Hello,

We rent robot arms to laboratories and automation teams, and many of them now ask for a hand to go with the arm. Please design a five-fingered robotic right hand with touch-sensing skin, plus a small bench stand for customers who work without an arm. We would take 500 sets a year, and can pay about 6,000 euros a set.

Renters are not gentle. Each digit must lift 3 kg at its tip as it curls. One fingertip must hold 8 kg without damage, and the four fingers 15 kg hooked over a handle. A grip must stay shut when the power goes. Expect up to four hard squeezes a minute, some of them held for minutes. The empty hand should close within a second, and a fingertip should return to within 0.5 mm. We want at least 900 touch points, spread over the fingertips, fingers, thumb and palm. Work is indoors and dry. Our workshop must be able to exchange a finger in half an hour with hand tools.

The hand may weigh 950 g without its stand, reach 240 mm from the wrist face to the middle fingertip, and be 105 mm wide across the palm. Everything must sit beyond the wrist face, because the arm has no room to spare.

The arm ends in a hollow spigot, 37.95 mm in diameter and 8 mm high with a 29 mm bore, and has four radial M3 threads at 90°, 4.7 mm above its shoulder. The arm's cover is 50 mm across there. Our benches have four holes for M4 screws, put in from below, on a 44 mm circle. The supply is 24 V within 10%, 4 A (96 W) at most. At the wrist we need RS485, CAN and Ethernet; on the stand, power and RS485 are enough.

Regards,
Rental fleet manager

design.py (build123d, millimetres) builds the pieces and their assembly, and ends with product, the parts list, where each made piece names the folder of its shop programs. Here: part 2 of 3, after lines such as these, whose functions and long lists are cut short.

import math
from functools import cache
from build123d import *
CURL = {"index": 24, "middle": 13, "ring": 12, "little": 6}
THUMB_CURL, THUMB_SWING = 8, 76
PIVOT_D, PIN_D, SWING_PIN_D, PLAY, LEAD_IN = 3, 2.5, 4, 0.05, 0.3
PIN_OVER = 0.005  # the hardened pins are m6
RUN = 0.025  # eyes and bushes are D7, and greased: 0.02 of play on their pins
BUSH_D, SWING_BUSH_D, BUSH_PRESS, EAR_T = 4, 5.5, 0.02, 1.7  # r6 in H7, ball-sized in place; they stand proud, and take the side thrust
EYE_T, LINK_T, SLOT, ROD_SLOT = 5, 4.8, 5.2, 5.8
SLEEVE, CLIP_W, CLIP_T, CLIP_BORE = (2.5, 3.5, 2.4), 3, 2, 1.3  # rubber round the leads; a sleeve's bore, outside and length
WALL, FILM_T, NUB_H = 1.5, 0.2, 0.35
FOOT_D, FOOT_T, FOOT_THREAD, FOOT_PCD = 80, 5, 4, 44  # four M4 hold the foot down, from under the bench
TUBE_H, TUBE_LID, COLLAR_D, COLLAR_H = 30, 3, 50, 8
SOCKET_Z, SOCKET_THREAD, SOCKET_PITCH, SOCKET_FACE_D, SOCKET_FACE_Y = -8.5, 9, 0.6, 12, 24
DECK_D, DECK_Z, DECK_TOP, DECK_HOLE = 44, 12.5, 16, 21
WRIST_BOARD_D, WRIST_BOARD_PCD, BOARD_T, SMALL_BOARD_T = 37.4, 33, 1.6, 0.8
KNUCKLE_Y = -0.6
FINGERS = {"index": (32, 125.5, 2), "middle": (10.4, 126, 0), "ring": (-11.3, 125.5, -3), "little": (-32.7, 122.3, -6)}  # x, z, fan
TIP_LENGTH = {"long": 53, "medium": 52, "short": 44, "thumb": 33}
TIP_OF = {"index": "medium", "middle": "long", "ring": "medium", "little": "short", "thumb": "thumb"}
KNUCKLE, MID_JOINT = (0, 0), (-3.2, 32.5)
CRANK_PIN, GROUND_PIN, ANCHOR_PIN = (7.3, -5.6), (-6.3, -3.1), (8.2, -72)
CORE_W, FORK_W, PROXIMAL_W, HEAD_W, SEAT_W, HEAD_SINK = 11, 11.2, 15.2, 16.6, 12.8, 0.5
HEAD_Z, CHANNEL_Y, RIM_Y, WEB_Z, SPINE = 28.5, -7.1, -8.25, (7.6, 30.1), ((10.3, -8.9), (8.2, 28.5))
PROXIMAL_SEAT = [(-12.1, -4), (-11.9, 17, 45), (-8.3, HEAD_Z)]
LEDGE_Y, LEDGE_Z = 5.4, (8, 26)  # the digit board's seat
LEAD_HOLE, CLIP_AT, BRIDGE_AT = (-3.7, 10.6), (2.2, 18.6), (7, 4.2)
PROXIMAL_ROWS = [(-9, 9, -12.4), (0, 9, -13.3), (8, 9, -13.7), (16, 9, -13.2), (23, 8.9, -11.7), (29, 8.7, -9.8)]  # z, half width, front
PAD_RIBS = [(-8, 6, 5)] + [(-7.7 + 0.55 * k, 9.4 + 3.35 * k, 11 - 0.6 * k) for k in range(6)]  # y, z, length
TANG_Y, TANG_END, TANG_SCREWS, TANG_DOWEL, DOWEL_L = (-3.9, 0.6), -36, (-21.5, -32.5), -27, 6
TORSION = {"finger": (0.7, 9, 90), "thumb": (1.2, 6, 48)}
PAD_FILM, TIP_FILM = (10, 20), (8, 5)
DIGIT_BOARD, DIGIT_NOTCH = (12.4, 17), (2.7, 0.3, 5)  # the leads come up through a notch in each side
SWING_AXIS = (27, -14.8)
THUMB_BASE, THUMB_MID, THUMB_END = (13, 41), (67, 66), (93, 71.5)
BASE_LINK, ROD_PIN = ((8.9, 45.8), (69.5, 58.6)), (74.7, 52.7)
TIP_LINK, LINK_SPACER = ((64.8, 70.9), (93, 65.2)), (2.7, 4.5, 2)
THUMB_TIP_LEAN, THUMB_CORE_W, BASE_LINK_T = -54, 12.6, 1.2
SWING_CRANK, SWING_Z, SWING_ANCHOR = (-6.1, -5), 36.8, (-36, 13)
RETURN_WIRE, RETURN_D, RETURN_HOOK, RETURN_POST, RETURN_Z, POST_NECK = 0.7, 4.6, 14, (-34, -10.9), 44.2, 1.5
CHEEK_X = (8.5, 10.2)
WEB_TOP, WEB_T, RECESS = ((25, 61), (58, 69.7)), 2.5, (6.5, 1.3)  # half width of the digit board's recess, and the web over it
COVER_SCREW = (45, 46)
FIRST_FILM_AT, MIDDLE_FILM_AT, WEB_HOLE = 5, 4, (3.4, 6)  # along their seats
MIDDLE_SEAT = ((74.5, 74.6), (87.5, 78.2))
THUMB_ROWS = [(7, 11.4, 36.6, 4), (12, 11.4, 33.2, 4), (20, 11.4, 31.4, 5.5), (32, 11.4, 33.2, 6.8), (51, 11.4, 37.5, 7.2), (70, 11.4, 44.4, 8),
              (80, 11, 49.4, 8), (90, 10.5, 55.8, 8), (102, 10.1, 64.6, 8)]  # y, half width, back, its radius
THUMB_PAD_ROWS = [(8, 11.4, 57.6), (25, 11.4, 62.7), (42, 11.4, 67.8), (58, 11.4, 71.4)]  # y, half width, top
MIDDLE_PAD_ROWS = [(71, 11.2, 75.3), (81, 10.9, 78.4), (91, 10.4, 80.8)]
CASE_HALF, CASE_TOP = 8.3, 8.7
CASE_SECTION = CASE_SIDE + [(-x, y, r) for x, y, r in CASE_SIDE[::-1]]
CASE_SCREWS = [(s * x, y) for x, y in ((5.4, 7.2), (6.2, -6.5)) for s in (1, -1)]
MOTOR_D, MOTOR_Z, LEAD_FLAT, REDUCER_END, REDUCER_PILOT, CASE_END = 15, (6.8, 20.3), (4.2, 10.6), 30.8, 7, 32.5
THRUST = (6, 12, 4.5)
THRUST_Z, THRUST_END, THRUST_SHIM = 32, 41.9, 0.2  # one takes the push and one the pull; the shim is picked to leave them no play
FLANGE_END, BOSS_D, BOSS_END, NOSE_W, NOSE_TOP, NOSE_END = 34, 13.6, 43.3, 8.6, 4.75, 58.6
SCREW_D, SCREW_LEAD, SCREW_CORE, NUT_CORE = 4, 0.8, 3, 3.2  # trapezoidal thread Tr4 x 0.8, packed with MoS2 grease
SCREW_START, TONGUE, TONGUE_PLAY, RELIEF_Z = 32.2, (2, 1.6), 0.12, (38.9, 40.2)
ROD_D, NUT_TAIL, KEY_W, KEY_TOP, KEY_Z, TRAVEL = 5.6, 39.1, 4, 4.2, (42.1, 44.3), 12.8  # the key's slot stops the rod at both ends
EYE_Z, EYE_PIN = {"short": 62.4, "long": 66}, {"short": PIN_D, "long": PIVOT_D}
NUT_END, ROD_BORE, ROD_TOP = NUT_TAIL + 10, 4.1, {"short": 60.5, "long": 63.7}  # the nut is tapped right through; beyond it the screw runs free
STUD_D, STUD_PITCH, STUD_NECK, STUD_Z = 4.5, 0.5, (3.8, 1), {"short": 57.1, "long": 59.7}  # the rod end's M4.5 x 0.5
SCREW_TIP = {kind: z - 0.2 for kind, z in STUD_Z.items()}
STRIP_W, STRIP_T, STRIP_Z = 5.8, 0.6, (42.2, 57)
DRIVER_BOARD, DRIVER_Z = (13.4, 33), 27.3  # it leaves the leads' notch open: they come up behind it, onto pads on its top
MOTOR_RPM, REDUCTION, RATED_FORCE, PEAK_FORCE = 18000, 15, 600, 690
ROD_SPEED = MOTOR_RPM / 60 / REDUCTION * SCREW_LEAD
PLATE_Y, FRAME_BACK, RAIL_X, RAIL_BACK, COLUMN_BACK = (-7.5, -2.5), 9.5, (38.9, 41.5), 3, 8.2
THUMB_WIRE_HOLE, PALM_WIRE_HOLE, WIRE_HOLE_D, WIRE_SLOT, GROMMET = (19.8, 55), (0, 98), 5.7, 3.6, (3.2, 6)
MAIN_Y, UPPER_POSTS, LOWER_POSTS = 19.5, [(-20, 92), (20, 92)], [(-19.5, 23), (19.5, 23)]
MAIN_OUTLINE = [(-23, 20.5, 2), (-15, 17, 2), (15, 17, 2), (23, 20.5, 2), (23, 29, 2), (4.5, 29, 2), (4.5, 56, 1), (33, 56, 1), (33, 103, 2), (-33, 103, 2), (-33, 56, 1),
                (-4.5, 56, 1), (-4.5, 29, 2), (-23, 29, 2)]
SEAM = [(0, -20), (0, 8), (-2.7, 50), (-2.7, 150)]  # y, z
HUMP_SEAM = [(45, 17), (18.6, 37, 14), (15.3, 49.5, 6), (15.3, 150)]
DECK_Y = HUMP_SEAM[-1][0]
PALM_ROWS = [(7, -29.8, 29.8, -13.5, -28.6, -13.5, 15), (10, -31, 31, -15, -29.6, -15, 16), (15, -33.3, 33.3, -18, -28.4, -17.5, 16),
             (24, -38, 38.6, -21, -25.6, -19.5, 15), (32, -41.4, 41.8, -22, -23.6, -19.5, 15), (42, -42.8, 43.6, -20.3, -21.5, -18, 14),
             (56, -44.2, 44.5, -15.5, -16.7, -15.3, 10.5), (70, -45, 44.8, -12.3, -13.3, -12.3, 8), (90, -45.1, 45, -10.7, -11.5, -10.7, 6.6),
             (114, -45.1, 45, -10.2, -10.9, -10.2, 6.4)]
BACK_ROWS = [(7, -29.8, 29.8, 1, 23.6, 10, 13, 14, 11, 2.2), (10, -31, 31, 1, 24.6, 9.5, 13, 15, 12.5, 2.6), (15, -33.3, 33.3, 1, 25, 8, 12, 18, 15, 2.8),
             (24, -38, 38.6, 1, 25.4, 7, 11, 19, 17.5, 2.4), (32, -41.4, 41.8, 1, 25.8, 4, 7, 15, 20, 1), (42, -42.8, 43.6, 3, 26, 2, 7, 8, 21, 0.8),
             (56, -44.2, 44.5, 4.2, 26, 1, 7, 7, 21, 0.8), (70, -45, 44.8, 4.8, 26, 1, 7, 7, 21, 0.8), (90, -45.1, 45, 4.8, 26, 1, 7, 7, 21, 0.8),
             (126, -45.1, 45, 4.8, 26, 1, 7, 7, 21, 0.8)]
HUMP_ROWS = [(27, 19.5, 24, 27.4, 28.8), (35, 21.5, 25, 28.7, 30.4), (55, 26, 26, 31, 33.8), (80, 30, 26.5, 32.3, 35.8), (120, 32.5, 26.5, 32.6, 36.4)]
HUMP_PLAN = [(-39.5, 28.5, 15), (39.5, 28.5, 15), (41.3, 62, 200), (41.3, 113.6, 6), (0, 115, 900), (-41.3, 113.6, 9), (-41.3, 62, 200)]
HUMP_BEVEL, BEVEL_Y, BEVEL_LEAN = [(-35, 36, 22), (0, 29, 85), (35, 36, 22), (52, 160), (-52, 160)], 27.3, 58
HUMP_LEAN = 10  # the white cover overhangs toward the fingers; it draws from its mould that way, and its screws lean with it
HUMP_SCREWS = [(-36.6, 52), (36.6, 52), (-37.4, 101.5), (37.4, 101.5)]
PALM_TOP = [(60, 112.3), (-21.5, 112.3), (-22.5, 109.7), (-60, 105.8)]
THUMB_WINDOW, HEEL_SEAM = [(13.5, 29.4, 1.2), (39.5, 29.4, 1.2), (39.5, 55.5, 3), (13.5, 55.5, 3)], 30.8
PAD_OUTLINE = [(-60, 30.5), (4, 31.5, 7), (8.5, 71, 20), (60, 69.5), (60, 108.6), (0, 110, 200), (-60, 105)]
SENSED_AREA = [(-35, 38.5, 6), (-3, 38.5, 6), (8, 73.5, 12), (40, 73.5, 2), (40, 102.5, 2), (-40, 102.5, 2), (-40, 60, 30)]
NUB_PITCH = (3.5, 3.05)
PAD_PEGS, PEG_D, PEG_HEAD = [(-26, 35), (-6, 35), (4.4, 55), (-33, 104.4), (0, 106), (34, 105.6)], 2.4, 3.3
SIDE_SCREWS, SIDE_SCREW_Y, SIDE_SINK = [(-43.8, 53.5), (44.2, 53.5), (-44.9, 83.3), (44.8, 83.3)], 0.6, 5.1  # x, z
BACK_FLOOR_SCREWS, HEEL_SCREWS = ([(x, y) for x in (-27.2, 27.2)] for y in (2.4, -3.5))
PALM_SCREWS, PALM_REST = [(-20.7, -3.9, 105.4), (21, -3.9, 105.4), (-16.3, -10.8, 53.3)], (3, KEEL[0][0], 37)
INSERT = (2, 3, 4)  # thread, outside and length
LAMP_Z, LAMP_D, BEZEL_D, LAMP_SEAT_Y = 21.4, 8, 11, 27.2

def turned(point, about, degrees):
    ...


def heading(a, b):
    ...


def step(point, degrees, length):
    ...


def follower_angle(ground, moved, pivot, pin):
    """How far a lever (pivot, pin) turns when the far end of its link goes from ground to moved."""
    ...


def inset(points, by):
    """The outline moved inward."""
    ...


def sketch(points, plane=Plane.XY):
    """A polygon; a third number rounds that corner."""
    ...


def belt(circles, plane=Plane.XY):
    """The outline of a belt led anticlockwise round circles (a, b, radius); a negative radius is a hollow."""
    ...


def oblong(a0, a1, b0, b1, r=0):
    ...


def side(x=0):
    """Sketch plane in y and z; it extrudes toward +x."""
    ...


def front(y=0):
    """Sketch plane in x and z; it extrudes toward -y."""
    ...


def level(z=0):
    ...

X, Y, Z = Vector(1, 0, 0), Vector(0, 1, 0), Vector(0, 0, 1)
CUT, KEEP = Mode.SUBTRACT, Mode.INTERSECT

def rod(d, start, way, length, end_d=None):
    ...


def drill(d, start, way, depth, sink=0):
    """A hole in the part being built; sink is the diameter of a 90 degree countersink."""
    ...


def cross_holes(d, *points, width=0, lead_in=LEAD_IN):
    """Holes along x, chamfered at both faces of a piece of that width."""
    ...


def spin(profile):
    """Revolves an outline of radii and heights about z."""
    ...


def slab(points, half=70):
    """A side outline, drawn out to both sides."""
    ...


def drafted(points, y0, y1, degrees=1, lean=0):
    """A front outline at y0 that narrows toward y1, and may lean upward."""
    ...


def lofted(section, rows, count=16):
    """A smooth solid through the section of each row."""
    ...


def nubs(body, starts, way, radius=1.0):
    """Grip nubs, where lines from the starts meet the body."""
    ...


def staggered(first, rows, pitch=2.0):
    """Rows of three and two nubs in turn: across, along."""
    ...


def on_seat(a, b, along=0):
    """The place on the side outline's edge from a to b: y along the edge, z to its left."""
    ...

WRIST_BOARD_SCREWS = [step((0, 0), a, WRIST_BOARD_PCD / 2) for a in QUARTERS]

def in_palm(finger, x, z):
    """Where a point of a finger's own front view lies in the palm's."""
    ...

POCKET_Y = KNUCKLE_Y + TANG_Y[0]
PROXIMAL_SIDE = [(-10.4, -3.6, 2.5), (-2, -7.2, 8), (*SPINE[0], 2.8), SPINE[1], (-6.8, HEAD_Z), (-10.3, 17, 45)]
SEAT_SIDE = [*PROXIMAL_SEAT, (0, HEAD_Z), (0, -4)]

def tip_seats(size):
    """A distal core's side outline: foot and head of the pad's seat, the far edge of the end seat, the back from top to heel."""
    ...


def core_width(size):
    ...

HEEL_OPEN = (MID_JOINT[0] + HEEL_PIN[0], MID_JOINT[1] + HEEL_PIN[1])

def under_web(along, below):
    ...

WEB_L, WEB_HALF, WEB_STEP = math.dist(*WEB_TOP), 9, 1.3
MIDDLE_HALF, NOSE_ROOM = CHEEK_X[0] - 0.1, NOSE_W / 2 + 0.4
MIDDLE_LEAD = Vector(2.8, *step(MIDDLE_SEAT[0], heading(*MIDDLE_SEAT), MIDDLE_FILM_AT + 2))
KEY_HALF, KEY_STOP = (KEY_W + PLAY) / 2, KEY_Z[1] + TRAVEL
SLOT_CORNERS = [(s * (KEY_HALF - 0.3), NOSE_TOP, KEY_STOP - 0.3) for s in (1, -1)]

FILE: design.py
def make_screw_housing():
    with BuildPart() as housing:
        extrude(sketch(CASE_SECTION, level(CASE_END)), FLANGE_END - CASE_END)
        add(rod(BOSS_D, (0, 0, CASE_END), Z, BOSS_END - CASE_END))
        nose = [(-NOSE_W / 2, -NOSE_W / 2, 3), (NOSE_W / 2, -NOSE_W / 2, 3), (NOSE_W / 2, NOSE_TOP, 1), (-NOSE_W / 2, NOSE_TOP, 1)]
        extrude(sketch(nose, level(CASE_END)), NOSE_END - CASE_END)
        drill(ROD_D, (0, 0, CASE_END), Z, 30)
        drill(THRUST[1], (0, 0, CASE_END), Z, KEY_Z[0] - CASE_END, sink=THRUST[1] + 2 * LEAD_IN)
        # The position strip's seat, and the key's slot with its corners relieved
        extrude(sketch(oblong(-STRIP_W / 2 - 0.2, STRIP_W / 2 + 0.2, KEY_Z[0] - 0.8, KEY_STOP, 0.8), front(10)), 10 - NOSE_TOP, mode=CUT)
        extrude(sketch(oblong(-KEY_HALF, KEY_HALF, KEY_Z[0] - 0.8, KEY_STOP), front(NOSE_TOP)), NOSE_TOP - 1, mode=CUT)
        for corner in SLOT_CORNERS:
            drill(1.1, corner, -Y, NOSE_TOP - 1)
        for at in CASE_SCREWS:
            drill(1.7, (*at, CASE_END), Z, 4)
    return housing.part


JOURNAL_R, COLLAR_R, COLLAR_Z = THRUST[0] / 2 - 0.01, 4.4, (THRUST_Z + THRUST[2], THRUST_END - THRUST[2])  # the shaft rings are bonded on
SCREW_REAR = [(JOURNAL_R - LEAD_IN, SCREW_START), (JOURNAL_R, SCREW_START + LEAD_IN), (JOURNAL_R, COLLAR_Z[0]), (COLLAR_R, COLLAR_Z[0])]


def screw_front(kind):
    r, tip = SCREW_D / 2 - 0.01, SCREW_TIP[kind]
    return [(r - 0.5, tip), (r, tip - LEAD_IN), (r, RELIEF_Z[0]), (JOURNAL_R - 0.2, RELIEF_Z[0]), (JOURNAL_R, RELIEF_Z[0] - 0.2), (JOURNAL_R, COLLAR_Z[1]),
            (COLLAR_R, COLLAR_Z[1])]


def make_lead_screw(kind):
    with BuildPart() as screw:
        spin([(0, SCREW_START), *SCREW_REAR, *screw_front(kind)[::-1], (0, SCREW_TIP[kind])])
        revolve(sketch(oblong(SCREW_CORE / 2, SCREW_D / 2, *RELIEF_Z), Plane.XZ), Axis.Z, mode=CUT)  # the thread runs out in this groove
        for y0, y1 in ((TONGUE[0] / 2, 4), (-4, -TONGUE[0] / 2)):  # a tongue for the reducer's slotted hub
            extrude(sketch(oblong(-4, 4, y0, y1), level(SCREW_START)), TONGUE[1], mode=CUT)
    return screw.part


ROD_R = (ROD_D - 0.03) / 2


def make_push_rod(kind):
    """Nut, key and hollow rod in one piece of bearing bronze, open at both ends."""
    top = ROD_TOP[kind]
    with BuildPart() as push:
        spin(oblong(0, ROD_R, NUT_TAIL, top))
        extrude(sketch(oblong(-KEY_W / 2, KEY_W / 2, 0, KEY_TOP), level(KEY_Z[0])), KEY_Z[1] - KEY_Z[0])
        for d, floor in ((SCREW_D, NUT_TAIL), (ROD_BORE, NUT_END), (STUD_D, STUD_Z[kind] - 3 * STUD_PITCH)):
            drill(d, (0, 0, top), -Z, top - floor)
    return push.part


def eye_profile(kind):
    top = EYE_Z[kind] + EYE_PIN[kind] / 2 + 1.3
    return [(ROD_R - 0.8, top), (ROD_R, top - 0.8)]


def stud_profile(kind):
    r, tip = STUD_D / 2 - 0.01, STUD_Z[kind]
    return [(r - LEAD_IN, tip), (r, tip + LEAD_IN), (r, ROD_TOP[kind]), (ROD_R, ROD_TOP[kind])]


def make_rod_end(kind):
    """The eye: it is screwed home and locked, and its shoulder takes the push."""
    eye, (neck, width) = eye_profile(kind), STUD_NECK
    with BuildPart() as end:
        spin([(0, STUD_Z[kind]), *stud_profile(kind), *eye[::-1], (0, eye[0][1])])
        revolve(sketch(oblong(neck / 2, ROD_R, ROD_TOP[kind] - width, ROD_TOP[kind]), Plane.XZ), Axis.Z, mode=CUT)
        cross_holes(EYE_PIN[kind] + RUN, (0, EYE_Z[kind]))
    return end.part


# ================================================================ shells
# Each moulding is given as its outer body, the room inside it, and the side of the parting that it lies on.
def moulding(body, room, trim, *windows):
    with BuildPart() as piece:
        add(body)
        add(trim, mode=KEEP)
        add(room, mode=CUT)
        for window in windows:
            add(window, mode=CUT)
    return piece.part


def crowned(a, apex, b, reach):
    """The corner apex between a and b, rounded over reach to each side."""
    turn = abs((heading(apex, b) - heading(a, apex) + 180) % 360 - 180)
    return (*apex, reach / math.tan(math.radians(turn / 2)))


@cache
def palm_body(wall=0.0):
    def section(z, left, right, y_left, y_mid, y_right, r):
        a, b = (left + 0.6, y_left, r), (right - 0.6, y_right, r)
        return sketch(inset([(left - 0.2, 6), a, crowned(a, (0, y_mid), b, 12), b, (right + 0.2, 6)], wall), level(z))
    return lofted(section, PALM_ROWS, 24)


def thenar_scoop(wall=0.0):
    """The hollow that the thumb swings into."""
    def section(z, x, y):
        return sketch(inset([(x - 20, y - 30), (70, y - 30), (70, y), (x, y, 5)], -wall), level(z))
    return lofted(section, [(19, 44, -12), (24, 39, -6.5), (31, 37.5, -4.7), (58, 38, -4.7), (65, 39.4, -6), (71, 46, -11)], 16)


def bearing_bulge(wall=0.0):
    """The swelling over the thumb's lower bearing."""
    x, y = SWING_AXIS
    def section(z, r):
        return sketch([(x - r - 0.4, -3.5), (x - r, y - r, 0.95 * r), (x + r, y - r, 0.95 * r), (x + r + 0.4, -3.5)], level(z))
    return lofted(section, [(17.5 + wall, 2.5 - wall / 2), (19.5 + wall / 2, 6 - wall), (23, 8.4 - wall), (27, 9.2 - wall), (33, 9.3 - wall)], 10)


@cache
def front_parts():
    """The palm's whole black front, which the seam under the thumb parts into two shells."""
    def envelope(wall):
        with BuildPart() as form:
            add(palm_body(wall))
            add(thenar_scoop(wall), mode=CUT)
            add(bearing_bulge(wall))
            add(drafted(inset([(-60, COLLAR_H), (60, COLLAR_H), *PALM_TOP], wall), 2, -40, 0.7), mode=KEEP)
        return form.part

    with BuildPart() as room:
        add(envelope(WALL))
        for at in PALM_SCREWS:  # bosses that stand on the frame
            add(rod(5.6, at, -Y, 16, 6), mode=CUT)
            add(rod(INSERT[1], at, -Y, INSERT[2] + 1))
        add(rod(4.2, PALM_REST, -Y, 16, 4.6), mode=CUT)
        add(rod(2.4, PALM_REST, -Y, 3.8, 2.3))
    with BuildPart() as openings:
        add(rod(DECK_D + 0.4, (0, 0, 6), Z, 5))
        for finger in FINGERS:
            add(drafted([in_palm(finger, x, z) for x, z, _ in oblong(-5.8, 5.8, -17, -11)], 2, POCKET_Y - 0.3, 0.6))
    return envelope(0), room.part.fuse(*openings.solids()), slab([*SEAM, (-60, 150), (-60, -20)]), drafted(THUMB_WINDOW, -2.9, -30, -1.5)


def palm_shell_parts():
    wells = [rod(d, (x, -8.4, z), -Y, 20) for d, (x, z) in [(4, PALM_WIRE_HOLE), *((PEG_D, at) for at in PAD_PEGS)]]
    return *front_parts(), drafted(oblong(-60, 60, 0, HEEL_SEAM), 3, -40, -0.6), *wells


def make_palm_shell():
    return moulding(*palm_shell_parts())


def heel_shell_parts():
    return *front_parts(), drafted(oblong(-60, 60, HEEL_SEAM, 130), 3, -40, -0.6)


def make_heel_shell():
    with BuildPart() as shell:
        add(moulding(*heel_shell_parts()))
        for at in HEEL_SCREWS:
            drill(2.2, (*at, COLLAR_H), Z, 2)
    return shell.part


def back_body(wall=0.0):
    def section(z, left, right, lean, y, fall, r, thumb_r, half, rise):
        return sketch(inset([(left - lean / 8, -6), (right + lean / 8, -6), (right - lean, y - fall, thumb_r), (half + 2, y, 2), (half - 2, y + rise, 4),
                             (2 - half, y + rise, 4), (-half - 2, y, 2), (left + lean, y - fall, r)], wall), level(z))
    return lofted(section, BACK_ROWS, 24)


def hump_side(wall=0.0):
    return slab(inset([*HUMP_SEAM, (70, 150), (70, 17)], -wall))


HUMP_PULL = Vector(0, *step((0, 0), HUMP_LEAN, 1))
HUMP_SEATS = [Vector(x, DECK_Y - WALL - 0.4, z - 0.2) for x, z in HUMP_SCREWS]


def back_shell_parts():
    crest = [(-60, COLLAR_H), (60, COLLAR_H), (60, 110), (44.5, 111.5)]  # one scallop behind each knuckle
    for finger in FINGERS:
        crest += [(*in_palm(finger, x, z), r) for x, z, r in ((9.2, -9, 0), (6.5, -2.4, 5), (-6.5, -2.4, 5), (-9.2, -9, 0))]
    crest += [(-44.5, 107.6), (-60, 106)]
    with BuildPart() as body:
        add(back_body())
        add(hump_side(), mode=CUT)
        add(drafted(crest, -5, 32, 0.7), mode=KEEP)
    with BuildPart() as room:
        add(back_body(WALL))
        add(hump_side(WALL), mode=CUT)
        add(drafted(oblong(-60, 60, COLLAR_H + WALL, 125), -5, 32, 0.7), mode=KEEP)
        for finger in ("index", "middle", "ring"):  # webs between the fingers
            add(drafted([in_palm(finger, x, z) for x, z, _ in oblong(-11.8, -9.8, -13.4, -9.4)], DECK_Y, -2, 0.7), mode=CUT)
        for x, z in SIDE_SCREWS:  # pads that lie on the frame's rails
            x0, x1 = sorted(math.copysign(v, x) for v in (RAIL_X[1] - 0.1, 50))
            add(drafted(oblong(x0, x1, z - 2.5, z + 2.5), DECK_Y, -6, 0.6), mode=CUT)
        for seat in HUMP_SEATS:
            add(rod(4.3, seat, HUMP_PULL, 1.3, 4.9), mode=CUT)
        add(rod(DECK_D + 0.4, (0, 0, 6), Z, 5))
    hatch = [(-29, 32.8, 3), (29, 32.8, 3), (37.4, 40, 3), (37.4, 46, 1), (33.7, 48.5, 2), (33.7, 56.5, 2.5), (38.5, 56.5, 2), (38.5, 98, 1), (34.5, 98, 2), (34.5, 112.5, 2)]
    hatch += [(-x, z, r) for x, z, r in hatch[:1:-1]]  # the main board stands through it
    holes = [rod(2.7, (x, DECK_Y + 1, z), -Y, 4) for x, z in HUMP_SCREWS]
    lamp = [rod(LAMP_D, (0, 25, LAMP_Z), Y, 5), rod(BEZEL_D + 0.2, (0, LAMP_SEAT_Y, LAMP_Z), Y, 3)]
    return body.part, room.part, slab([*SEAM, (60, 150), (60, -20)]), drafted(hatch, 13, 32, -1), *holes, *lamp


def make_back_shell():
    with BuildPart() as shell:
        add(moulding(*back_shell_parts()))
        for x, z in SIDE_SCREWS:
            drill(2.2, (x + math.copysign(0.5, x), SIDE_SCREW_Y, z), X * -x, 5, sink=SIDE_SINK + 1)
        for at in BACK_FLOOR_SCREWS:
            drill(2.2, (*at, COLLAR_H), Z, 2)
    return shell.part


def back_cover_parts():
    def envelope(wall):
        def section(z, half, y_side, y_crease, y_mid):
            fall = (y_crease - y_side) / (40 - half)
            a, b = (half, y_crease, 3), (-half, y_crease, 3)
            return sketch(inset([(-46, 5), (46, 5), (46, y_side - 6 * fall), a, crowned(a, (0, y_mid), b, 17), b, (-46, y_side - 6 * fall)], wall), level(z))
        with BuildPart() as form:
            add(lofted(section, HUMP_ROWS, 12))
            add(drafted(inset(HUMP_PLAN, wall), 13, 40, 2.5, HUMP_LEAN), mode=KEEP)
            lean = math.radians(BEVEL_LEAN)
            add(drafted(inset(HUMP_BEVEL, wall / math.cos(lean) - (BEVEL_Y - 12) * math.tan(lean)), 12, 37, BEVEL_LEAN), mode=KEEP)
        return form.part

    with BuildPart() as room:
        add(envelope(WALL))
        for seat in HUMP_SEATS:
            add(rod(4.8, seat, HUMP_PULL, 24, 5.4), mode=CUT)
            add(rod(1.85, seat + HUMP_PULL / 2, HUMP_PULL, 11, 1.6))
    return envelope(0), room.part, hump_side()


def make_back_cover():
    return moulding(*back_cover_parts())


LAMP_STEM = [(LAMP_D / 2 - 0.3, -1.5), (LAMP_D / 2 - PLAY, -1.2), (LAMP_D / 2 - PLAY, 0), (BEZEL_D / 2, 0)]
LAMP_LENS = [(LAMP_D / 2 - 0.4, 1), (LAMP_D / 2, 0.6), (BEZEL_D / 2, 0.6)]


def make_lamp_window():
    with BuildPart() as window:
        spin([(0, LAMP_STEM[0][1]), *LAMP_STEM, *LAMP_LENS[::-1], (0, LAMP_LENS[0][1])])
    return window.part


# ================================================================ tactile skin and covers
def through_palm(outline):
    return Solid.extrude(sketch(outline, front(-3)), Y * -40)


def palm_pad_parts():
    area, (across, up) = sketch(inset(SENSED_AREA, -1)), NUB_PITCH
    spots = [(across * (i + k % 2 / 2), 39.5 + up * k) for k in range(21) for i in range(-12, 12)]
    body = palm_body(-WALL).fuse(*nubs(palm_body(-WALL), [(x, -50, z) for x, z in spots if area.is_inside((x, z, 0))], Y, 1.4))
    room = palm_body(-0.02).fuse(palm_body(-FILM_T - PLAY) & through_palm(inset(SENSED_AREA, -0.3)))
    for x, z in PAD_PEGS:  # their heads button through the shell
        inner = min(hit.Y for hit, _ in palm_body(WALL).find_intersection_points(Axis((x, 0, z + PEG_HEAD / 2), Y))) + 0.02
        room = room.cut(rod(PEG_D, (x, inner, z), -Y, 6)).cut(rod(PEG_HEAD, (x, inner, z), Y, 1.1, PEG_D - 0.4))
    return body, room, through_palm(PAD_OUTLINE)


def make_palm_pad():
    return moulding(*palm_pad_parts())


def make_palm_film():
    return moulding(palm_body(-FILM_T - 0.02), palm_body(-0.02), through_palm(SENSED_AREA))


PAD_EDGE = 7  # where the rubber meets the white back


def proximal_film_body(margin=0.0):
    return slab(inset(SEAT_SIDE, -FILM_T), PAD_FILM[0] / 2 + margin) & slab(oblong(-20, -5, 8.5 - margin, 27 + margin))


def make_proximal_film():
    with BuildPart() as film:
        add(proximal_film_body())
        add(slab(SEAT_SIDE), mode=CUT)
    return film.part


def proximal_pad_parts():
    plain = lofted(lambda z, half, y: sketch([(-half, y, 4.5), (half, y, 4.5), (half, 10), (-half, 10)], level(z)), PROXIMAL_ROWS, 10)
    with BuildPart() as body:
        add(plain)
        add(nubs(plain, [(x, -30, z) for x, z in staggered(6.5, 11, 1.95)], Y))
        for y, z, length in PAD_RIBS:
            extrude(belt([(y, z, 0.6), (*step((y, z), -30, length), 0.6)], side()), 9.45, both=True)
    with BuildPart() as room:
        extrude(sketch([(-10.4, -12), (12, -12), (12, 31), (-6.1, 31), *PROXIMAL_SIDE[-1:]], side()), PROXIMAL_W / 2, both=True)
        extrude(sketch([(-12, WEB_Z[0] - 0.1), PROXIMAL_SEAT[1], (-7.5, 31), (0, 31), (0, WEB_Z[0] - 0.1)], side()), SEAT_W / 2, both=True)
        add(proximal_film_body(0.2))
        extrude(sketch(oblong(-5.8, 5.8, -14, 4, 1), front(0)), 16)  # the knuckle bracket shows here
        add(rod(5, (-10, *KNUCKLE), X, 20))
    trim = [(-30, 1), (-12, -4.4, 10), (-1, -8.1, 14), (PAD_EDGE, -8.2), (PAD_EDGE, HEAD_Z - PLAY), (-30, HEAD_Z - PLAY)]
    return body.part, room.part, slab(trim)


def make_proximal_pad():
    return moulding(*proximal_pad_parts())


def proximal_back_parts():
    def section(z, half, y):
        return sketch([(-half, 4), (half, 4), (half - 0.15, y, 1.8), (0.15 - half, y, 1.8)], level(z))
    body = lofted(section, [(-3, 9, 11.2), (14, 9, 10.4), (HEAD_Z - 0.1, 8.9, 9.6)], 6)
    (y0, z0), (y1, z1) = SPINE
    room = slab([(0, z0), (y0 + PLAY, z0), (y1 + 0.12, z1 - 1.2), (y1 + 0.5, z1), (0, z1)], PROXIMAL_W / 2 + 0.1)
    return body, room, slab(oblong(PAD_EDGE + 0.1, 60, -60, 80)), drafted(oblong(-3.1, 3.1, -10, -1, 1), SPINE[1][0], 13, -1)


def make_proximal_back():
    return moulding(*proximal_back_parts())


@cache
def tip_body(size):
    top = TIP_LENGTH[size]
    if size == "thumb":  # z, half width, front, back, corner radius
        rows = [(-3, 10.1, -7.6, 11, 7), (6, 10.1, -7.9, 10.4, 7), (17, 9.9, -7.8, 9, 7), (25, 9.3, -7, 7.7, 6.4), (29.5, 7.8, -5.3, 6.2, 5.2),
                (32, 5.2, -2.9, 4.2, 3.2), (top, 2.2, -0.6, 2, 1.1)]
    else:
        rows = [(-2, 8.3, -5.2, 11.8, 4.6), (8, 8.3, -5, 10.7, 4.6), (top - 26.5, 8.4, -3.4, 8.5, 4.6), (top - 23, 8.7, -5.5, 7.9, 5), (top - 14, 8.9, -8.9, 4.2, 5.2),
                (top - 7, 8.7, -11.3, 0.9, 5.2), (top - 3.5, 7.8, -11.1, -0.7, 4.6), (top - 1.2, 6, -9.5, -2.3, 3.2), (top, 3.2, -7, -4.5, 1)]
    def section(z, half, y0, y1, r):
        lean = (y1 - y0) / 80
        return sketch([(-half - lean, y0, r), (half + lean, y0, r), (half - lean, y1, r), (lean - half, y1, r)], level(z))
    if size == "thumb":
        return lofted(section, rows, 30)
    return lofted(section, rows[:3], 6).fuse(lofted(section, rows[2:], 20))  # a crease marks the foot of the pad


def tip_seam(size):
    """The edge of a tip's white back, from its heel to its top."""
    top = TIP_LENGTH[size]
    if size == "thumb":
        return [(30, -3), (4.6, 0.4), (3.4, 5), (30, 33)]
    return [(30, -10), (2.3, 4.9), (2.3, top - 28.5, 8), (30, top + 3)]


def tip_skin_parts(size):
    foot, head, end, nape, heel = tip_seats(size)
    top, thumb = TIP_LENGTH[size], size == "thumb"
    body = tip_body(size).fuse(*nubs(tip_body(size), [(x, -30, z) for x, z in staggered(top - 23, 11, 1.9)], Y))
    with BuildPart() as room:
        base = [(heel[0], -5), (foot[0], -5)] if thumb else [(heel[0], -5), (-3.2, -5), (-3.2, 7.7)]
        extrude(sketch([foot, head, end, nape, heel, *base], side()), core_width(size) / 2, both=True)
        films = inset([foot, head, end, nape], -FILM_T)
        add(slab(films, PAD_FILM[0] / 2 + 0.1) & slab([(-20, foot[1]), (0, foot[1]), (end[0], end[1] - 1), (end[0], top), (-20, top)]))
    _, low, knee, high = tip_seam(size)
    hem = [(knee[0] - 0.1, *knee[1:]), *([(-30, 8.5)] if thumb else [(low[0] - 0.1, 5.6), (-30, 17.5)])]
    return body, room.part, slab([(high[0] - 0.1, high[1]), *hem, (-30, top + 20), (high[0] - 0.1, top + 20)])


def make_tip_skin(size):
    return moulding(*tip_skin_parts(size))


def tip_back_parts(size):
    nape, heel = tip_seats(size)[3:]
    half = core_width(size) / 2 + 0.1
    channel = Solid.extrude(sketch([(-half, -PLAY), (half, -PLAY), (half + 0.3, 12), (-half - 0.3, 12)], front(-8)), Y * 52)
    return tip_body(size), channel.moved(on_seat(heel, nape)), slab(tip_seam(size))


def make_tip_back(size):
    return moulding(*tip_back_parts(size))


@cache
def thumb_body():
    def section(y, half, z, r):
        a, b = (-half, z + 0.5, r), (half, z + 0.5, r)
        return sketch([(-half - 0.45, 90), a, (0, z), b, (half + 0.45, 90)], front(y))
    return lofted(section, THUMB_ROWS, 20)


def thumb_room(half, radius, y0, y1):
    """The inside of a thumb cover, which widens upward for its core to draw."""
    def section(y, _, z, r):
        floor, r = z + min(1.4 + y / 160, 1.8), min(r - 1.1, radius)
        low, high = (half + (v - 44) / 110 for v in (floor, 100))
        return sketch([(-high, 100), (-low, floor, r), (low, floor, r), (high, 100)], front(y))
    return lofted(section, THUMB_ROWS, 20) & slab(oblong(y0, y1, 0, 110))


def cover_pins(d, *points):
    return [rod(d, (-15, *p), X, 30) for p in points]


LOBE = [(63.8, 61.8, 2), (65.5, 51, 6), (75, 49, 3), (81, 46)]  # the seam between the two thumb covers


def thumb_first_cover_parts():
    edge = [(8.4, 45, 3), (8.4, 28), (81, 28), *LOBE[::-1], (71.2, 61.8, 4), (71.2, 68.5, 4), (66.8, 74.4, 3), (56.5, 72.3, 2), (55.5, 49.6, 9)]
    seats = [rod(4, way * 11 + Vector(0, *COVER_SCREW), way, 2) for way in (X, -X)]
    with BuildPart() as room:
        add(thumb_room(CHEEK_X[1] + 0.16, 8, 7.5, 90))
        for s in (1, -1):  # ribs that the screws draw onto the cheeks
            extrude(sketch([(s * (CHEEK_X[1] - 0.12), 33), (s * 12, 33), (s * 12, 48), (s * (CHEEK_X[1] + 0.04), 48)], front(COVER_SCREW[0])), 2, both=True, mode=CUT)
    return thumb_body(), room.part, slab(edge), *cover_pins(3.3, THUMB_BASE, THUMB_MID), *cover_pins(2.6, TIP_LINK[0]), *cover_pins(1.8, COVER_SCREW), *seats


def make_thumb_first_cover():
    return moulding(*thumb_first_cover_parts())


def thumb_middle_cover_parts():
    lobe = [(64.5, 61.2, 1.5), (66.1, 51.5, 5.5), (75.3, 49.7, 3), (81.9, 46.3)]
    edge = [*lobe, (100.4, 46.3), (100.4, 58.8), (95.2, 65.3, 3), (97.8, 74.5, 3.6), (91.5, 76.3, 3.6), (77, 66, 2), (71.8, 66.7), (71.8, 61.2, 4.4)]
    room = thumb_room(CHEEK_X[1] + 0.08, 8, 60, 72).fuse(thumb_room(MIDDLE_HALF - 0.08, 5, 71, 101.5).translate(Z * 0.1))
    return thumb_body(), room, slab(edge), *cover_pins(3.2, BASE_LINK[1], THUMB_END), *cover_pins(2.6, ROD_PIN)


def make_thumb_middle_cover():
    return moulding(*thumb_middle_cover_parts())


def thumb_pad_body(rows, radius, spots):
    plain = lofted(lambda y, half, z: sketch([(-half, 40), (half, 40), (half, z, radius), (-half, z, radius)], front(y)), rows, 8)
    return plain.fuse(*nubs(plain, [(x, y, 100) for x, y in spots], -Z))

def thumb_first_pad_parts():
    with BuildPart() as room:
        for half, below in ((CHEEK_X[1], WEB_STEP), (WEB_HALF, 0)):
            extrude(sketch([under_web(-30, below), under_web(-30, 35), under_web(45, 35), under_web(45, below)], side()), half, both=True)
        film = [under_web(along, below) for along, below, _ in oblong(FIRST_FILM_AT - 0.2, FIRST_FILM_AT + PAD_FILM[1] + 0.2, -FILM_T, 1)]
        extrude(sketch(film, side()), PAD_FILM[0] / 2 + 0.2, both=True)
    trim = [(10.2, 45.4), (55.3, 49.8, 8.8), (57, 90), (51, 90)]
    return thumb_pad_body(THUMB_PAD_ROWS, 4.5, staggered(31, 11)), room.part, slab(trim)


def make_thumb_first_pad():
    return moulding(*thumb_first_pad_parts())


def thumb_middle_pad_parts():
    a, way = MIDDLE_SEAT[0], heading(*MIDDLE_SEAT)
    with BuildPart() as room:
        extrude(sketch([step(a, way, -8), (66, 50), (95, 50), step(a, way, 22)], side()), MIDDLE_HALF, both=True)
        film = [step(step(a, way, along), way + 90, up) for along, up, _ in oblong(MIDDLE_FILM_AT - 0.2, MIDDLE_FILM_AT + TIP_FILM[1] + 0.2, -1, FILM_T)]
        extrude(sketch(film, side()), TIP_FILM[0] / 2 + 0.2, both=True)
    trim = [(73, 67.1), (77, 66.3, 1.8), (88, 74.2), (88, 95), (77, 95)]
    return thumb_pad_body(MIDDLE_PAD_ROWS, 5, staggered(77.5, 5)), room.part, slab(trim)


def make_thumb_middle_pad():
    return moulding(*thumb_middle_pad_parts())


def clip_parts(width):
    """Grips a lead ahead of its solder pads"""
    block = slab(oblong(-CLIP_W / 2, CLIP_W / 2, -CLIP_T, CLIP_T / 2), width / 2)
    return block, rod(CLIP_BORE, (0, 0, -5), Z, 10), slab(oblong(-30, 30, -CLIP_T / 2, 30))


def make_clip(width):
    return moulding(*clip_parts(width))


# ================================================================ bare boards
def centred(size, r):
    return oblong(-size[0] / 2, size[0] / 2, -size[1] / 2, size[1] / 2, r)


def make_main_board():
    with BuildPart() as board:
        extrude(sketch(MAIN_OUTLINE), BOARD_T)
        for at in UPPER_POSTS + LOWER_POSTS:
            drill(2.7, (*at, 0), Z, BOARD_T)
    return board.part


def make_wrist_board():
    with BuildPart() as board:
        add(rod(WRIST_BOARD_D, (0, 0, 0), Z, BOARD_T))
        for at in WRIST_BOARD_SCREWS:
            drill(1.8, (*at, 0), Z, BOARD_T)
    return board.part


def make_driver_board():
    with BuildPart() as board:
        extrude(sketch(centred(DRIVER_BOARD, 0.5)), SMALL_BOARD_T)
    return board.part


def make_digit_board():
    x, y0, y1 = DIGIT_NOTCH
    with BuildPart() as board:
        extrude(sketch(centred(DIGIT_BOARD, 1.5)), SMALL_BOARD_T)
        for x0, x1 in ((x, 10), (-10, -x)):
            extrude(sketch(oblong(x0, x1, y0, y1, 0.8)), SMALL_BOARD_T, mode=CUT)
    return board.part


# ================================================================ bought parts
def make_ring(bore, outside, z0, z1):
    with BuildPart() as ring:
        spin(oblong(bore / 2, outside / 2, z0, z1))
    return ring.part


def make_dowel(d, length):
    r, c = (d + PIN_OVER) / 2, d / 10
    with BuildPart() as pin:
        spin([(0, 0), (r - c, 0), (r, c), (r, length - c), (r - c, length), (0, length)])
    return pin.part


def hexagon(flats):
    return [step((0, 0), 60 * k, flats / math.sqrt(3)) for k in range(6)]


def make_screw(d, length, head_d, head_h, form="cap"):
    r, big = d / 2, head_d / 2
    head = {"cap": [(r, 0), (big, 0), (big, head_h, head_h / 8), (0, head_h)], "round": [(r, 0), (big, 0), (big, head_h, head_h * 0.75), (0, head_h)],
            "sunk": [(r, r - big), (big, 0), (0, 0)]}[form]
    with BuildPart() as screw:
        spin([(0, -length), (0.8 * r, -length), (r, 0.2 * r - length), *head])
        extrude(sketch(hexagon(0.65 * d), level(head_h)), -0.4 * d, mode=CUT)
    return screw.part


def make_post(length):
    with BuildPart() as post:
        extrude(sketch(hexagon(4)), length)
        add(rod(2.5, (0, 0, 0), -Z, 4))
        drill(2.5, (0, 0, length), -Z, 5)
    return post.part


def make_motor():
    with BuildPart() as motor:
        add(rod(MOTOR_D, (0, 0, MOTOR_Z[0]), Z, MOTOR_Z[1] - MOTOR_Z[0]))
        add(slab(oblong(LEAD_FLAT[0], MOTOR_D, 0, LEAD_FLAT[1])), mode=CUT)  # the leads leave its base here
    return motor.part


def make_reducer_hub():
    half, top = (TONGUE[0] + TONGUE_PLAY) / 2, SCREW_START + TONGUE[1] - 0.1
    slot = [(half, SCREW_START - 0.1), (half, top - LEAD_IN), (half + LEAD_IN, top)]
    with BuildPart() as hub:
        add(rod(5.5, (0, 0, REDUCER_END - 3), Z, top - REDUCER_END + 3))
        add(slab([*slot, *((-y, z) for y, z in slot[::-1])]), mode=CUT)
    return hub.part


def make_reducer():
    with BuildPart() as reducer:
        add(rod(MOTOR_D, (0, 0, MOTOR_Z[1]), Z, REDUCER_END - MOTOR_Z[1]))
        add(rod(REDUCER_PILOT - RUN, (0, 0, REDUCER_END), Z, 1))
        drill(5.5 + PLAY, (0, 0, REDUCER_END - 3 - PLAY), Z, 5)
    return reducer.part


def make_block(width, y0, y1, z0, z1):
    with BuildPart() as block:
        extrude(sketch(oblong(y0, y1, z0, z1), side()), width / 2, both=True)
    return block.part


def make_film(width, length):
    return make_block(width, 0, length, 0, FILM_T)


def make_turned(profile):
    with BuildPart() as part:
        spin(profile)
    return part.part


SPRING_POST = [(0, -6.5), (1.2, -6.5), (1.5, -6.2), (1.5, -0.4), (POST_NECK / 2, -0.4), (POST_NECK / 2, 0.4), (1.5, 0.4), (1.5, 1.5, 0.4), (0, 1.5)]

# The stand's size 0B push-pull socket, its plug and the plug's boot, from the socket's seat outward
SOCKET_DEPTH, PLUG_END, BOOT_END = 11, 32, 61
SOCKET = [(0, -SOCKET_DEPTH), (4.5, -SOCKET_DEPTH), (4.5, 0), (5, 0), (5, 1.2), (3.5, 1.2), (3.5, -7), (0, -7)]
PLUG = [(0, -7), (3.5, -7), (3.5, 1.2), (4.7, 1.2), (4.7, 22), (4.2, 22), (4.2, 23.5), (4.7, 23.5), (4.7, PLUG_END), (3.3, PLUG_END), (3.3, PLUG_END + 5),
        (0, PLUG_END + 5)]
BOOT = [(3.3, PLUG_END), (4.8, PLUG_END), (3.2, BOOT_END), (2.55, BOOT_END), (2.55, PLUG_END + 5), (3.3, PLUG_END + 5)]


HAND = Pos(0, 0, FOOT_T + TUBE_H)


def hinged(point, degrees):
    return Pos(0, *point) * Rot(degrees, 0, 0) * Pos(0, -point[0], -point[1])


def facing(point, way):
    """A place whose z runs that way."""
    return Plane(Vector(point), z_dir=way).location


def crosswise(point, x):
    return facing((x, *point), X)


def link_place(a, b, x):
    return side(x).location * Pos(*a) * Rot(0, 0, heading(a, b))


BASE = {f: HAND * Pos(x, KNUCKLE_Y, z) * Rot(0, fan, 0) for f, (x, z, fan) in FINGERS.items()}
BEND = {f: follower_angle(GROUND_PIN, turned(GROUND_PIN, KNUCKLE, -CURL[f]), MID_JOINT, HEEL_OPEN) for f in FINGERS}
PROXIMAL = {f: BASE[f] * hinged(KNUCKLE, CURL[f]) for f in FINGERS}
DISTAL = {f: PROXIMAL[f] * Pos(0, *MID_JOINT) * Rot(BEND[f], 0, 0) for f in FINGERS}
LINK = {f: BASE[f] * link_place(GROUND_PIN, turned(turned(HEEL_OPEN, MID_JOINT, BEND[f]), KNUCKLE, CURL[f]), -LINK_T / 2) for f in FINGERS}


def middle_bend(curl):
    return follower_angle(BASE_LINK[0], turned(BASE_LINK[0], THUMB_BASE, -curl), THUMB_MID, BASE_LINK[1])


MIDDLE_BEND = middle_bend(THUMB_CURL)
END_BEND = follower_angle(TIP_LINK[0], turned(TIP_LINK[0], THUMB_MID, -MIDDLE_BEND), THUMB_END, TIP_LINK[1])
SWING = HAND * Pos(*SWING_AXIS)
YOKE = SWING * Rot(0, 0, -90 - THUMB_SWING)
FIRST = YOKE * hinged(THUMB_BASE, THUMB_CURL)
MIDDLE = FIRST * hinged(THUMB_MID, MIDDLE_BEND)
DISTAL["thumb"] = MIDDLE * Pos(0, *THUMB_END) * Rot(END_BEND + THUMB_TIP_LEAN, 0, 0)


def spring_place(frame, joint, kind, width):
    return frame * side(EAR_T + PLAY + (TORSION[kind][0] - width) / 2).location * Pos(*joint)


SPRING = {f: spring_place(PROXIMAL[f], MID_JOINT, "finger", CORE_W) for f in FINGERS}
SPRING["thumb"] = spring_place(MIDDLE, THUMB_END, "thumb", THUMB_CORE_W) * Rot(0, 0, -90)
WOUND = {**{f: ("finger", BEND[f]) for f in FINGERS}, "thumb": ("thumb", END_BEND + THUMB_TIP_LEAN + 90)}


def actuator(frame, rear, eye, kind):
    """The places of an actuator's case and of its rod, between two pins of a side view."""
    case = frame * Pos(0, *rear) * Rot(heading(rear, eye) - 90, 0, 0)
    return case, case * Pos(0, 0, math.dist(rear, eye) - EYE_Z[kind])


def swing_crank(degrees):
    return turned((SWING_AXIS[0] + SWING_CRANK[0], SWING_AXIS[1] + SWING_CRANK[1]), SWING_AXIS, -90 - degrees)


FROM_BELOW = HAND * Plane((0, 0, SWING_Z), x_dir=-Z, z_dir=X).location  # its y and z are the hand's y and x
FROM_OUTSIDE = FIRST * Rot(0, 0, 180)
ROD_PIN_NOW = turned(ROD_PIN, THUMB_MID, MIDDLE_BEND)
ACTUATORS = {f: actuator(BASE[f], ANCHOR_PIN, turned(CRANK_PIN, KNUCKLE, CURL[f]), "long") for f in FINGERS}
ACTUATORS["swing"] = actuator(FROM_BELOW, SWING_ANCHOR[::-1], swing_crank(THUMB_SWING)[::-1], "short")
ACTUATORS["thumb"] = actuator(FROM_OUTSIDE, (-THUMB_BASE[0], THUMB_BASE[1]), (-ROD_PIN_NOW[0], ROD_PIN_NOW[1]), "short")
RETURN_SPRING = Pos(0, 0, RETURN_Z - SWING_Z) * actuator(FROM_BELOW, RETURN_POST[::-1], swing_crank(THUMB_SWING)[::-1], "short")[0]
RETURN_LENGTH = math.dist(RETURN_POST, swing_crank(THUMB_SWING))
CASE, ROD = ({name: places[k] for name, places in ACTUATORS.items()} for k in (0, 1))

BACKWARD = Plane((0, 0, 0), x_dir=-X, z_dir=Y).location  # a board whose parts face +y
MAIN_BOARD = HAND * Pos(0, MAIN_Y, 0) * BACKWARD
WRIST_BOARD = HAND * Pos(0, 0, DECK_Z) * Rot(0, 180, 0)
DRIVER = {name: case * Pos(0, CASE_TOP + PLAY, DRIVER_Z) * BACKWARD for name, case in CASE.items()}
DIGIT = {f: PROXIMAL[f] * Pos(0, LEDGE_Y, sum(LEDGE_Z) / 2) * BACKWARD for f in FINGERS}  # its pads lie open until the white back goes on
WEB = FIRST * on_seat(*WEB_TOP)
DIGIT["thumb"] = WEB * Pos(0, 18.5, -RECESS[1]) * Rot(0, 180, 0)
BRIDGE = {f: PROXIMAL[f] * Pos(0, *BRIDGE_AT) for f in FINGERS}
CLIPS = [PROXIMAL[f] * Pos((FORK_W - CLIP_W) / 2, *CLIP_AT) * Rot(-90, 0, 0) for f in FINGERS]
CLIPS += [WEB * Pos(x, 32, -RECESS[1] - CLIP_W / 2) * Rot(90, 0, 0) for x in (-3.8, 3.8)]
BASE_LINKS = [FIRST * link_place(turned(BASE_LINK[1], THUMB_MID, MIDDLE_BEND), turned(BASE_LINK[0], THUMB_BASE, -THUMB_CURL), x)
              for x in (-MIDDLE_HALF, MIDDLE_HALF - BASE_LINK_T)]
SLEEVES = [PROXIMAL[f] * facing((LEAD_HOLE[0], CHANNEL_Y, LEAD_HOLE[1]), -Y) for f in FINGERS]
SLEEVES += [WEB * Pos(*WEB_HOLE, -WEB_T), MIDDLE * facing(MIDDLE_LEAD - Z * 1.1, -Z)]
PAD_SEAT = {d: DISTAL[d] * on_seat(*tip_seats(size)[:2], math.dist(*tip_seats(size)[:2]) - PAD_FILM[1]) for d, size in TIP_OF.items()}
END_SEAT = {d: DISTAL[d] * on_seat(*tip_seats(size)[1:3]) for d, size in TIP_OF.items()}
OUTLET = HAND * facing((0, SOCKET_FACE_Y, SOCKET_Z), Y)


# ================================================================ the parts list
def made(name, material, finish, **more):
    return {name: {"folder": name.lower().replace(" ", "_"), "material": material, "finish": finish, **more}}


def thread(male, d, pitch, start, end):
    return {"male": male, "d": d, "pitch": pitch, "from": [0, 0, start], "to": [0, 0, end]}


def wafer_screw(d, pitch, length):
    return {"bought": f"wafer head screw M{d}x{length}", "material": "steel", "finish": "blackened steel", "grams": round(0.03 * d * d, 2),
            "threads": [thread(True, d, pitch, 0, -length)]}


def hard_pin(d, length):
    return {"bought": f"hardened dowel pin DIN 6325 {d}x{length}", "material": "bearing steel 100Cr6", "finish": "steel", "grams": round(0.0061 * d * d * length, 2)}


def standoff(length):
    return {"bought": f"hexagon standoff M2.5 x {length:g}, male and female", "material": "brass", "finish": "brass", "grams": length / 10,
            "threads": [thread(True, 2.5, 0.45, 0, -4), thread(False, 2.5, 0.45, length, length - 5)]}


def film(kind, grams):
    return {"bought": f"resistive tactile sensor film {kind}, with readout chip and I2C lead, 3.3 V", "material": "PET", "finish": "#b5651d plastic", "grams": grams}


ALLOY, STRONG_ALLOY = "aluminium 6061-T6", "aluminium 7075-T6"
WHITE, BLACK, RUBBER, DARK = "#fafafa plastic", "#202227 plastic", "black rubber", "black anodised"
GEARMOTOR = ("brushless motor 15 mm, size 1106 with Hall sensors at 120 degrees, 24 V, 750 rpm/V, 10.7 ohm, "
             f"with two-stage steel planetary reducer {REDUCTION}:1 without output bearings, {MOTOR_RPM} rpm, 0.25 N m intermittent")
POSITION_SENSOR = "linear position sensor, conductive plastic strip 10k with wiper, 13 mm travel"
PUSH_PULL_PLUG = "push-pull plug size 0B, 4 pins, 7 A, with boot"
PIECES = {  # screws into metal are set with thread lock, and pins with retaining compound
    "Stand screw": {"bought": "ISO7380 M3x8", "finish": "stainless steel"},
    "Collar screw": {"bought": "ISO7380 M3x8"}, "Flange screw": {"bought": "ISO10642 M3x8"}, "Plate screw": {"bought": "ISO10642 M2.5x6"},
    "Wrist board screw": {"bought": "ISO7045 M1.6x4"}, "Main board screw": {"bought": "ISO7380 M2.5x5"}, "Bracket screw": {"bought": "ISO4762 M3x10"},
    "Tie screw": {"bought": "socket head screw M1.6x30, class 12.9", "material": "steel", "finish": "blackened steel", "grams": 0.5,
                  "threads": [thread(True, 1.6, 0.35, -15, -30)]},
    "Back cover screw": {"bought": "TAPPING 2.2x6.5"}, "Side screw": {"bought": "ISO10642 M2x6"},
    "Anchor screw": {"bought": "countersunk hexalobular screw ISO 14581 M3x8, class 8.8", "material": "steel", "finish": "blackened steel", "grams": 0.5,
                     "threads": [thread(True, 3, 0.5, -1.3, -8)]},
    "Palm shell screw": {"bought": "ISO4762 M2x5"}, "Long palm shell screw": {"bought": "ISO4762 M2x12"}, "Palm shell insert": {"bought": "INSERT M2x4"},
    "Thrust dowel": hard_pin(PIVOT_D, DOWEL_L), "Heel screw": wafer_screw(2, 0.4, 4), "Thumb cover screw": wafer_screw(1.6, 0.35, 2.5),
    "Long standoff": standoff(MAIN_Y - PLATE_Y[1]), "Short standoff": standoff(MAIN_Y - FRAME_BACK),
    "Joint pin": hard_pin(3, 16), "Link pin": hard_pin(2.5, 11), "Crank pin": hard_pin(3, 14), "Rod pin": hard_pin(2.5, 14), "Anchor pin": hard_pin(3, 10),
    "Swing pin": hard_pin(4, 24), "Thumb base pin": hard_pin(3, 20), "Base link pin": hard_pin(3, 18), "Tip link pin": hard_pin(2.5, 20),
    "Thumb middle pin": hard_pin(3, 20), "Thumb heel pin": hard_pin(2.5, 12), "Swing crank pin": hard_pin(2.5, 16),
    "Spring post": {"bought": "grooved pin with neck DIN 1469 3x8", "material": "steel", "finish": "steel", "grams": 0.4},
    "Return spring": {"bought": "extension spring 0.7 x 4.6 x 50 with one long loop, 0.9 N/mm, initial tension 5.5 N", "material": "spring steel",
                      "finish": "steel", "grams": 1.8, "flexible": True},
    "Spring arbor": {"bought": "nylon spacer 3.2x4.7x7", "material": "PA6", "finish": "black plastic", "grams": 0.07},
    "Link spacer": {"bought": "nylon spacer 2.7x4.5x2", "material": "PA6", "finish": "black plastic", "grams": 0.02},
    "Cable grommet": {"bought": "grommet of rubber tube 3.2x6, cut to 5", "material": "rubber", "finish": RUBBER, "grams": 0.1},
    "Lead sleeve": {"bought": "grommet of rubber tube 2.5x3.5, cut to 2.4", "material": "rubber", "finish": RUBBER, "grams": 0.02},
    "Thrust shim": {"bought": "shim washer DIN 988 6x12x0.2", "material": "steel", "finish": "steel", "grams": 0.13},
    "Thrust bearing seat ring": {"bought": "thrust ball bearing F6-12M", "material": "steel", "finish": "steel", "grams": 1},
    "Thrust bearing shaft ring": {"bought": "thrust ball bearing F6-12M", "material": "steel", "finish": "steel", "grams": 1},
    "Motor": {"bought": GEARMOTOR, "material": "steel", "finish": "steel", "grams": 11},
    "Planetary reducer": {"bought": GEARMOTOR, "material": "steel", "finish": "blackened steel", "grams": 10},
    "Reducer output": {"bought": GEARMOTOR, "material": "steel", "finish": "steel", "grams": 1},
    "Strain gauge": {"bought": "diaphragm strain gauge, full bridge 1k, 12.5 mm", "material": "PET", "finish": "#b5651d plastic", "grams": 0.02},
    "Position strip": {"bought": POSITION_SENSOR, "material": "FR4", "finish": "green plastic", "grams": 0.1},
    "Position wiper": {"bought": POSITION_SENSOR, "material": "PA6", "finish": "white plastic", "grams": 0.02},
    "Palm sensor film": film("8 x 14", 1.5), "Proximal sensor film": film("10 x 8", 0.1),
    "Pad sensor film": film("12 x 8 and 3 x 3", 0.1), "Small sensor film": film("12 x 8 and 3 x 3", 0.02),  # one film, folded over the tip
    "Thumb first sensor film": film("12 x 8", 0.1), "Thumb middle sensor film": film("3 x 3", 0.02),
    "Socket": {"bought": "push-pull panel socket size 0B, short body, 4 pins, 7 A", "material": "brass", "finish": "chrome", "grams": 4,
               "threads": [thread(True, SOCKET_THREAD, SOCKET_PITCH, 0, -9)]},
    "Plug": {"bought": PUSH_PULL_PLUG, "material": "brass", "finish": "chrome", "grams": 11},
    "Plug boot": {"bought": PUSH_PULL_PLUG, "material": "rubber", "finish": RUBBER, "grams": 1},
    **made("Lamp window", "PC", "clear"),
}
SIZES = [size.capitalize() for size in TIP_LENGTH]
for names, material, finish in (
        (["Stand foot", "Stand tube", "Wrist flange"], ALLOY, "aluminium"), (["Screw housing", "Force cell"], STRONG_ALLOY, "grey anodised"),
        (["Bush", "Short bush", "Swing bush"], "phosphor bronze", "bronze"), (["Lead clip", "Cable bridge"], "silicone", RUBBER),
        (["Motor housing", "Knuckle bracket", "Proximal segment", "Thumb first segment",
          "Thumb middle segment", *(f"{s} distal segment" for s in SIZES)], STRONG_ALLOY, "aluminium"),
        (["Palm frame", "Thumb bracket", "Thumb yoke", "Actuator anchor", "Swing anchor"], STRONG_ALLOY, DARK),
        (["Finger link", "Thumb tip link"], "stainless steel 304", "stainless steel"), (["Thumb base link"], "stainless spring steel 301", "stainless steel"),
        (["Palm shell", "Heel shell", "Back shell"], "PC-ABS", BLACK),
        (["Back cover", "Proximal back", "Thumb first cover", "Thumb middle cover", *(f"{s} tip back" for s in SIZES)], "PC-ABS", WHITE),
        (["Palm pad"], "rubber NBR", RUBBER), (["Proximal pad", "Thumb first pad", "Thumb middle pad", *(f"{s} tip skin" for s in SIZES)], "silicone", RUBBER),
        (["Main board", "Wrist board", "Digit board"], "FR4", "green plastic"), (["Driver board"], "FR4", "blue plastic")):
    for name in names:
        PIECES |= made(name, material, finish)
for d in TIP_OF:
    PIECES |= made(f"{d.capitalize()} torsion spring", "spring steel", "steel", flexible=True)
for digit, kind in (("Finger", "long"), ("Thumb", "short")):
    PIECES |= made(f"{digit} lead screw", "alloy steel 42CrMo4", "blackened steel", threads=[thread(True, SCREW_D, SCREW_LEAD, RELIEF_Z[1], SCREW_TIP[kind])])
    PIECES |= made(f"{digit} push rod", "phosphor bronze", "bronze", threads=[thread(False, SCREW_D, SCREW_LEAD, NUT_TAIL, NUT_END),
                                                                              thread(False, STUD_D, STUD_PITCH, ROD_TOP[kind], STUD_Z[kind] - 3 * STUD_PITCH)])
    PIECES |= made(f"{digit} rod end", "phosphor bronze", "bronze", threads=[thread(True, STUD_D, STUD_PITCH, ROD_TOP[kind] - STUD_NECK[1], STUD_Z[kind])])


# ================================================================ bodies, joints and the order of assembly
def point(frame, x=0, y=0, z=0):
    return [round(v, 4) for v in (frame * Pos(x, y, z)).position]


def direction(frame, x, y, z):
    return [round(v, 6) for v in ((frame * Pos(x, y, z)).position - frame.position).normalized()]


def named(piece, *numbers):
    return [f"{piece}-{n}" for n in numbers]


def pair(piece, n):
    return named(piece, 2 * n - 1, 2 * n)


def tip_copy(digit, piece):
    return f"{TIP_OF[digit].capitalize()} {piece}-{2 if digit == 'ring' else 1}"


def put(names, frame, way, travel=30):
    return {"put": [names] if isinstance(names, str) else names, "from": direction(frame, *way), "travel": travel}


def from_both_sides(names, frame):
    return [put(names[0::2], frame, -X, 12), put(names[1::2], frame, X, 12)]


def first(name):
    return {"put": [name]}


BODIES, JOINS, JOINTS, LOOPS, COUPLES, DRIVES, SPRINGS, ORDER = {"palm": []}, [], [], [], [], [], [], []


def fix(how, onto, *names):
    JOINS.extend([name, onto, how] for name in names)


def hinge(name, on, moves, frame, at, **more):
    JOINTS.append({"name": name, "type": "hinge", "on": on, "moves": moves, "at": point(frame, 0, *at), "axis": direction(frame, *X), **more})


def close_loop(a, b, frame, at):
    LOOPS.append({"between": [a, b], "at": point(frame, 0, *at), "axis": direction(frame, *X)})


def fit_actuator(n, name, on, pushes, joint, span, angles):
    """span gives the distance between its two pins at each of the joint's angles."""
    case, kind = CASE[name], "long" if name in FINGERS else "short"
    screw, push, eye = (f"Finger {piece}-{n}" if name in FINGERS else f"Thumb {piece}-{n - 4}" for piece in ("lead screw", "push rod", "rod end"))
    cell, gauge, housing, motor, reducer, hub, shim, nose, wiper, strip, driver = (
        f"{piece}-{n}" for piece in ("Force cell", "Strain gauge", "Motor housing", "Motor", "Planetary reducer", "Reducer output", "Thrust shim",
                                     "Screw housing", "Position wiper", "Position strip", "Driver board"))
    seat_rings, shaft_rings = pair("Thrust bearing seat ring", n), pair("Thrust bearing shaft ring", n)
    ties = named("Tie screw", *range(4 * n - 3, 4 * n + 1))
    BODIES[f"{name} actuator"] = [housing, cell, gauge, motor, reducer, *seat_rings, shim, nose, strip, driver, *ties]
    BODIES[f"{name} rod"] = [push, eye, wiper]
    BODIES[f"{name} screw"] = [screw, hub, *shaft_rings]
    fix("glue", housing, motor, reducer, driver)
    fix("glue", cell, gauge)
    fix("glue", nose, strip)
    fix("glue", push, wiper)
    fix("glue", screw, *shaft_rings)
    hinge(f"{name} actuator pivot", on, f"{name} actuator", case, (0, 0))
    along = {"on": f"{name} actuator", "at": point(case, 0, 0, COLLAR_Z[1]), "axis": direction(case, *Z)}
    JOINTS.append({"name": f"{name} stroke", "type": "slide", "moves": f"{name} rod", **along})
    JOINTS.append({"name": f"{name} screw", "type": "hinge", "moves": f"{name} screw", **along})
    close_loop(f"{name} rod", pushes, ROD[name], (0, EYE_Z[kind]))
    COUPLES.append({"follows": f"{name} screw", "drive": f"{name} stroke", "ratio": -360 / SCREW_LEAD, "between": [screw, push]})
    low, high = angles
    arm = min(math.degrees(span(a + 1) - span(a)) for a in range(low - 1, high + 1)) / 1000  # the shortest in the range, in metres
    DRIVES.append({"joint": joint, "by": [reducer, hub], "rated": round(RATED_FORCE * arm, 2), "peak": round(PEAK_FORCE * arm, 2),
                   "speed": round(ROD_SPEED * (high - low) / (span(high) - span(low)))})
    ORDER.append({"group": f"{name} actuator", "steps": [
        first(housing), put([motor, reducer, hub], case, -Z),
        {"group": f"{name} cell", "steps": [first(cell), put(gauge, case, Z)]}, put(f"@{name} cell", case, -Z),
        {"group": f"{name} spindle", "steps": [first(screw), *(put(rings, case, way) for *rings, way in zip(seat_rings, shaft_rings, (-Z, Z))),
                                               put(shim, case, Z), put(push, case, Z), put(eye, case, Z)]},
        put(f"@{name} spindle", case, Z), put(nose, case, Z, 50), put(ties, case, Z, 50), put(wiper, case, Y), put(strip, case, Y), put(driver, case, Y)]})
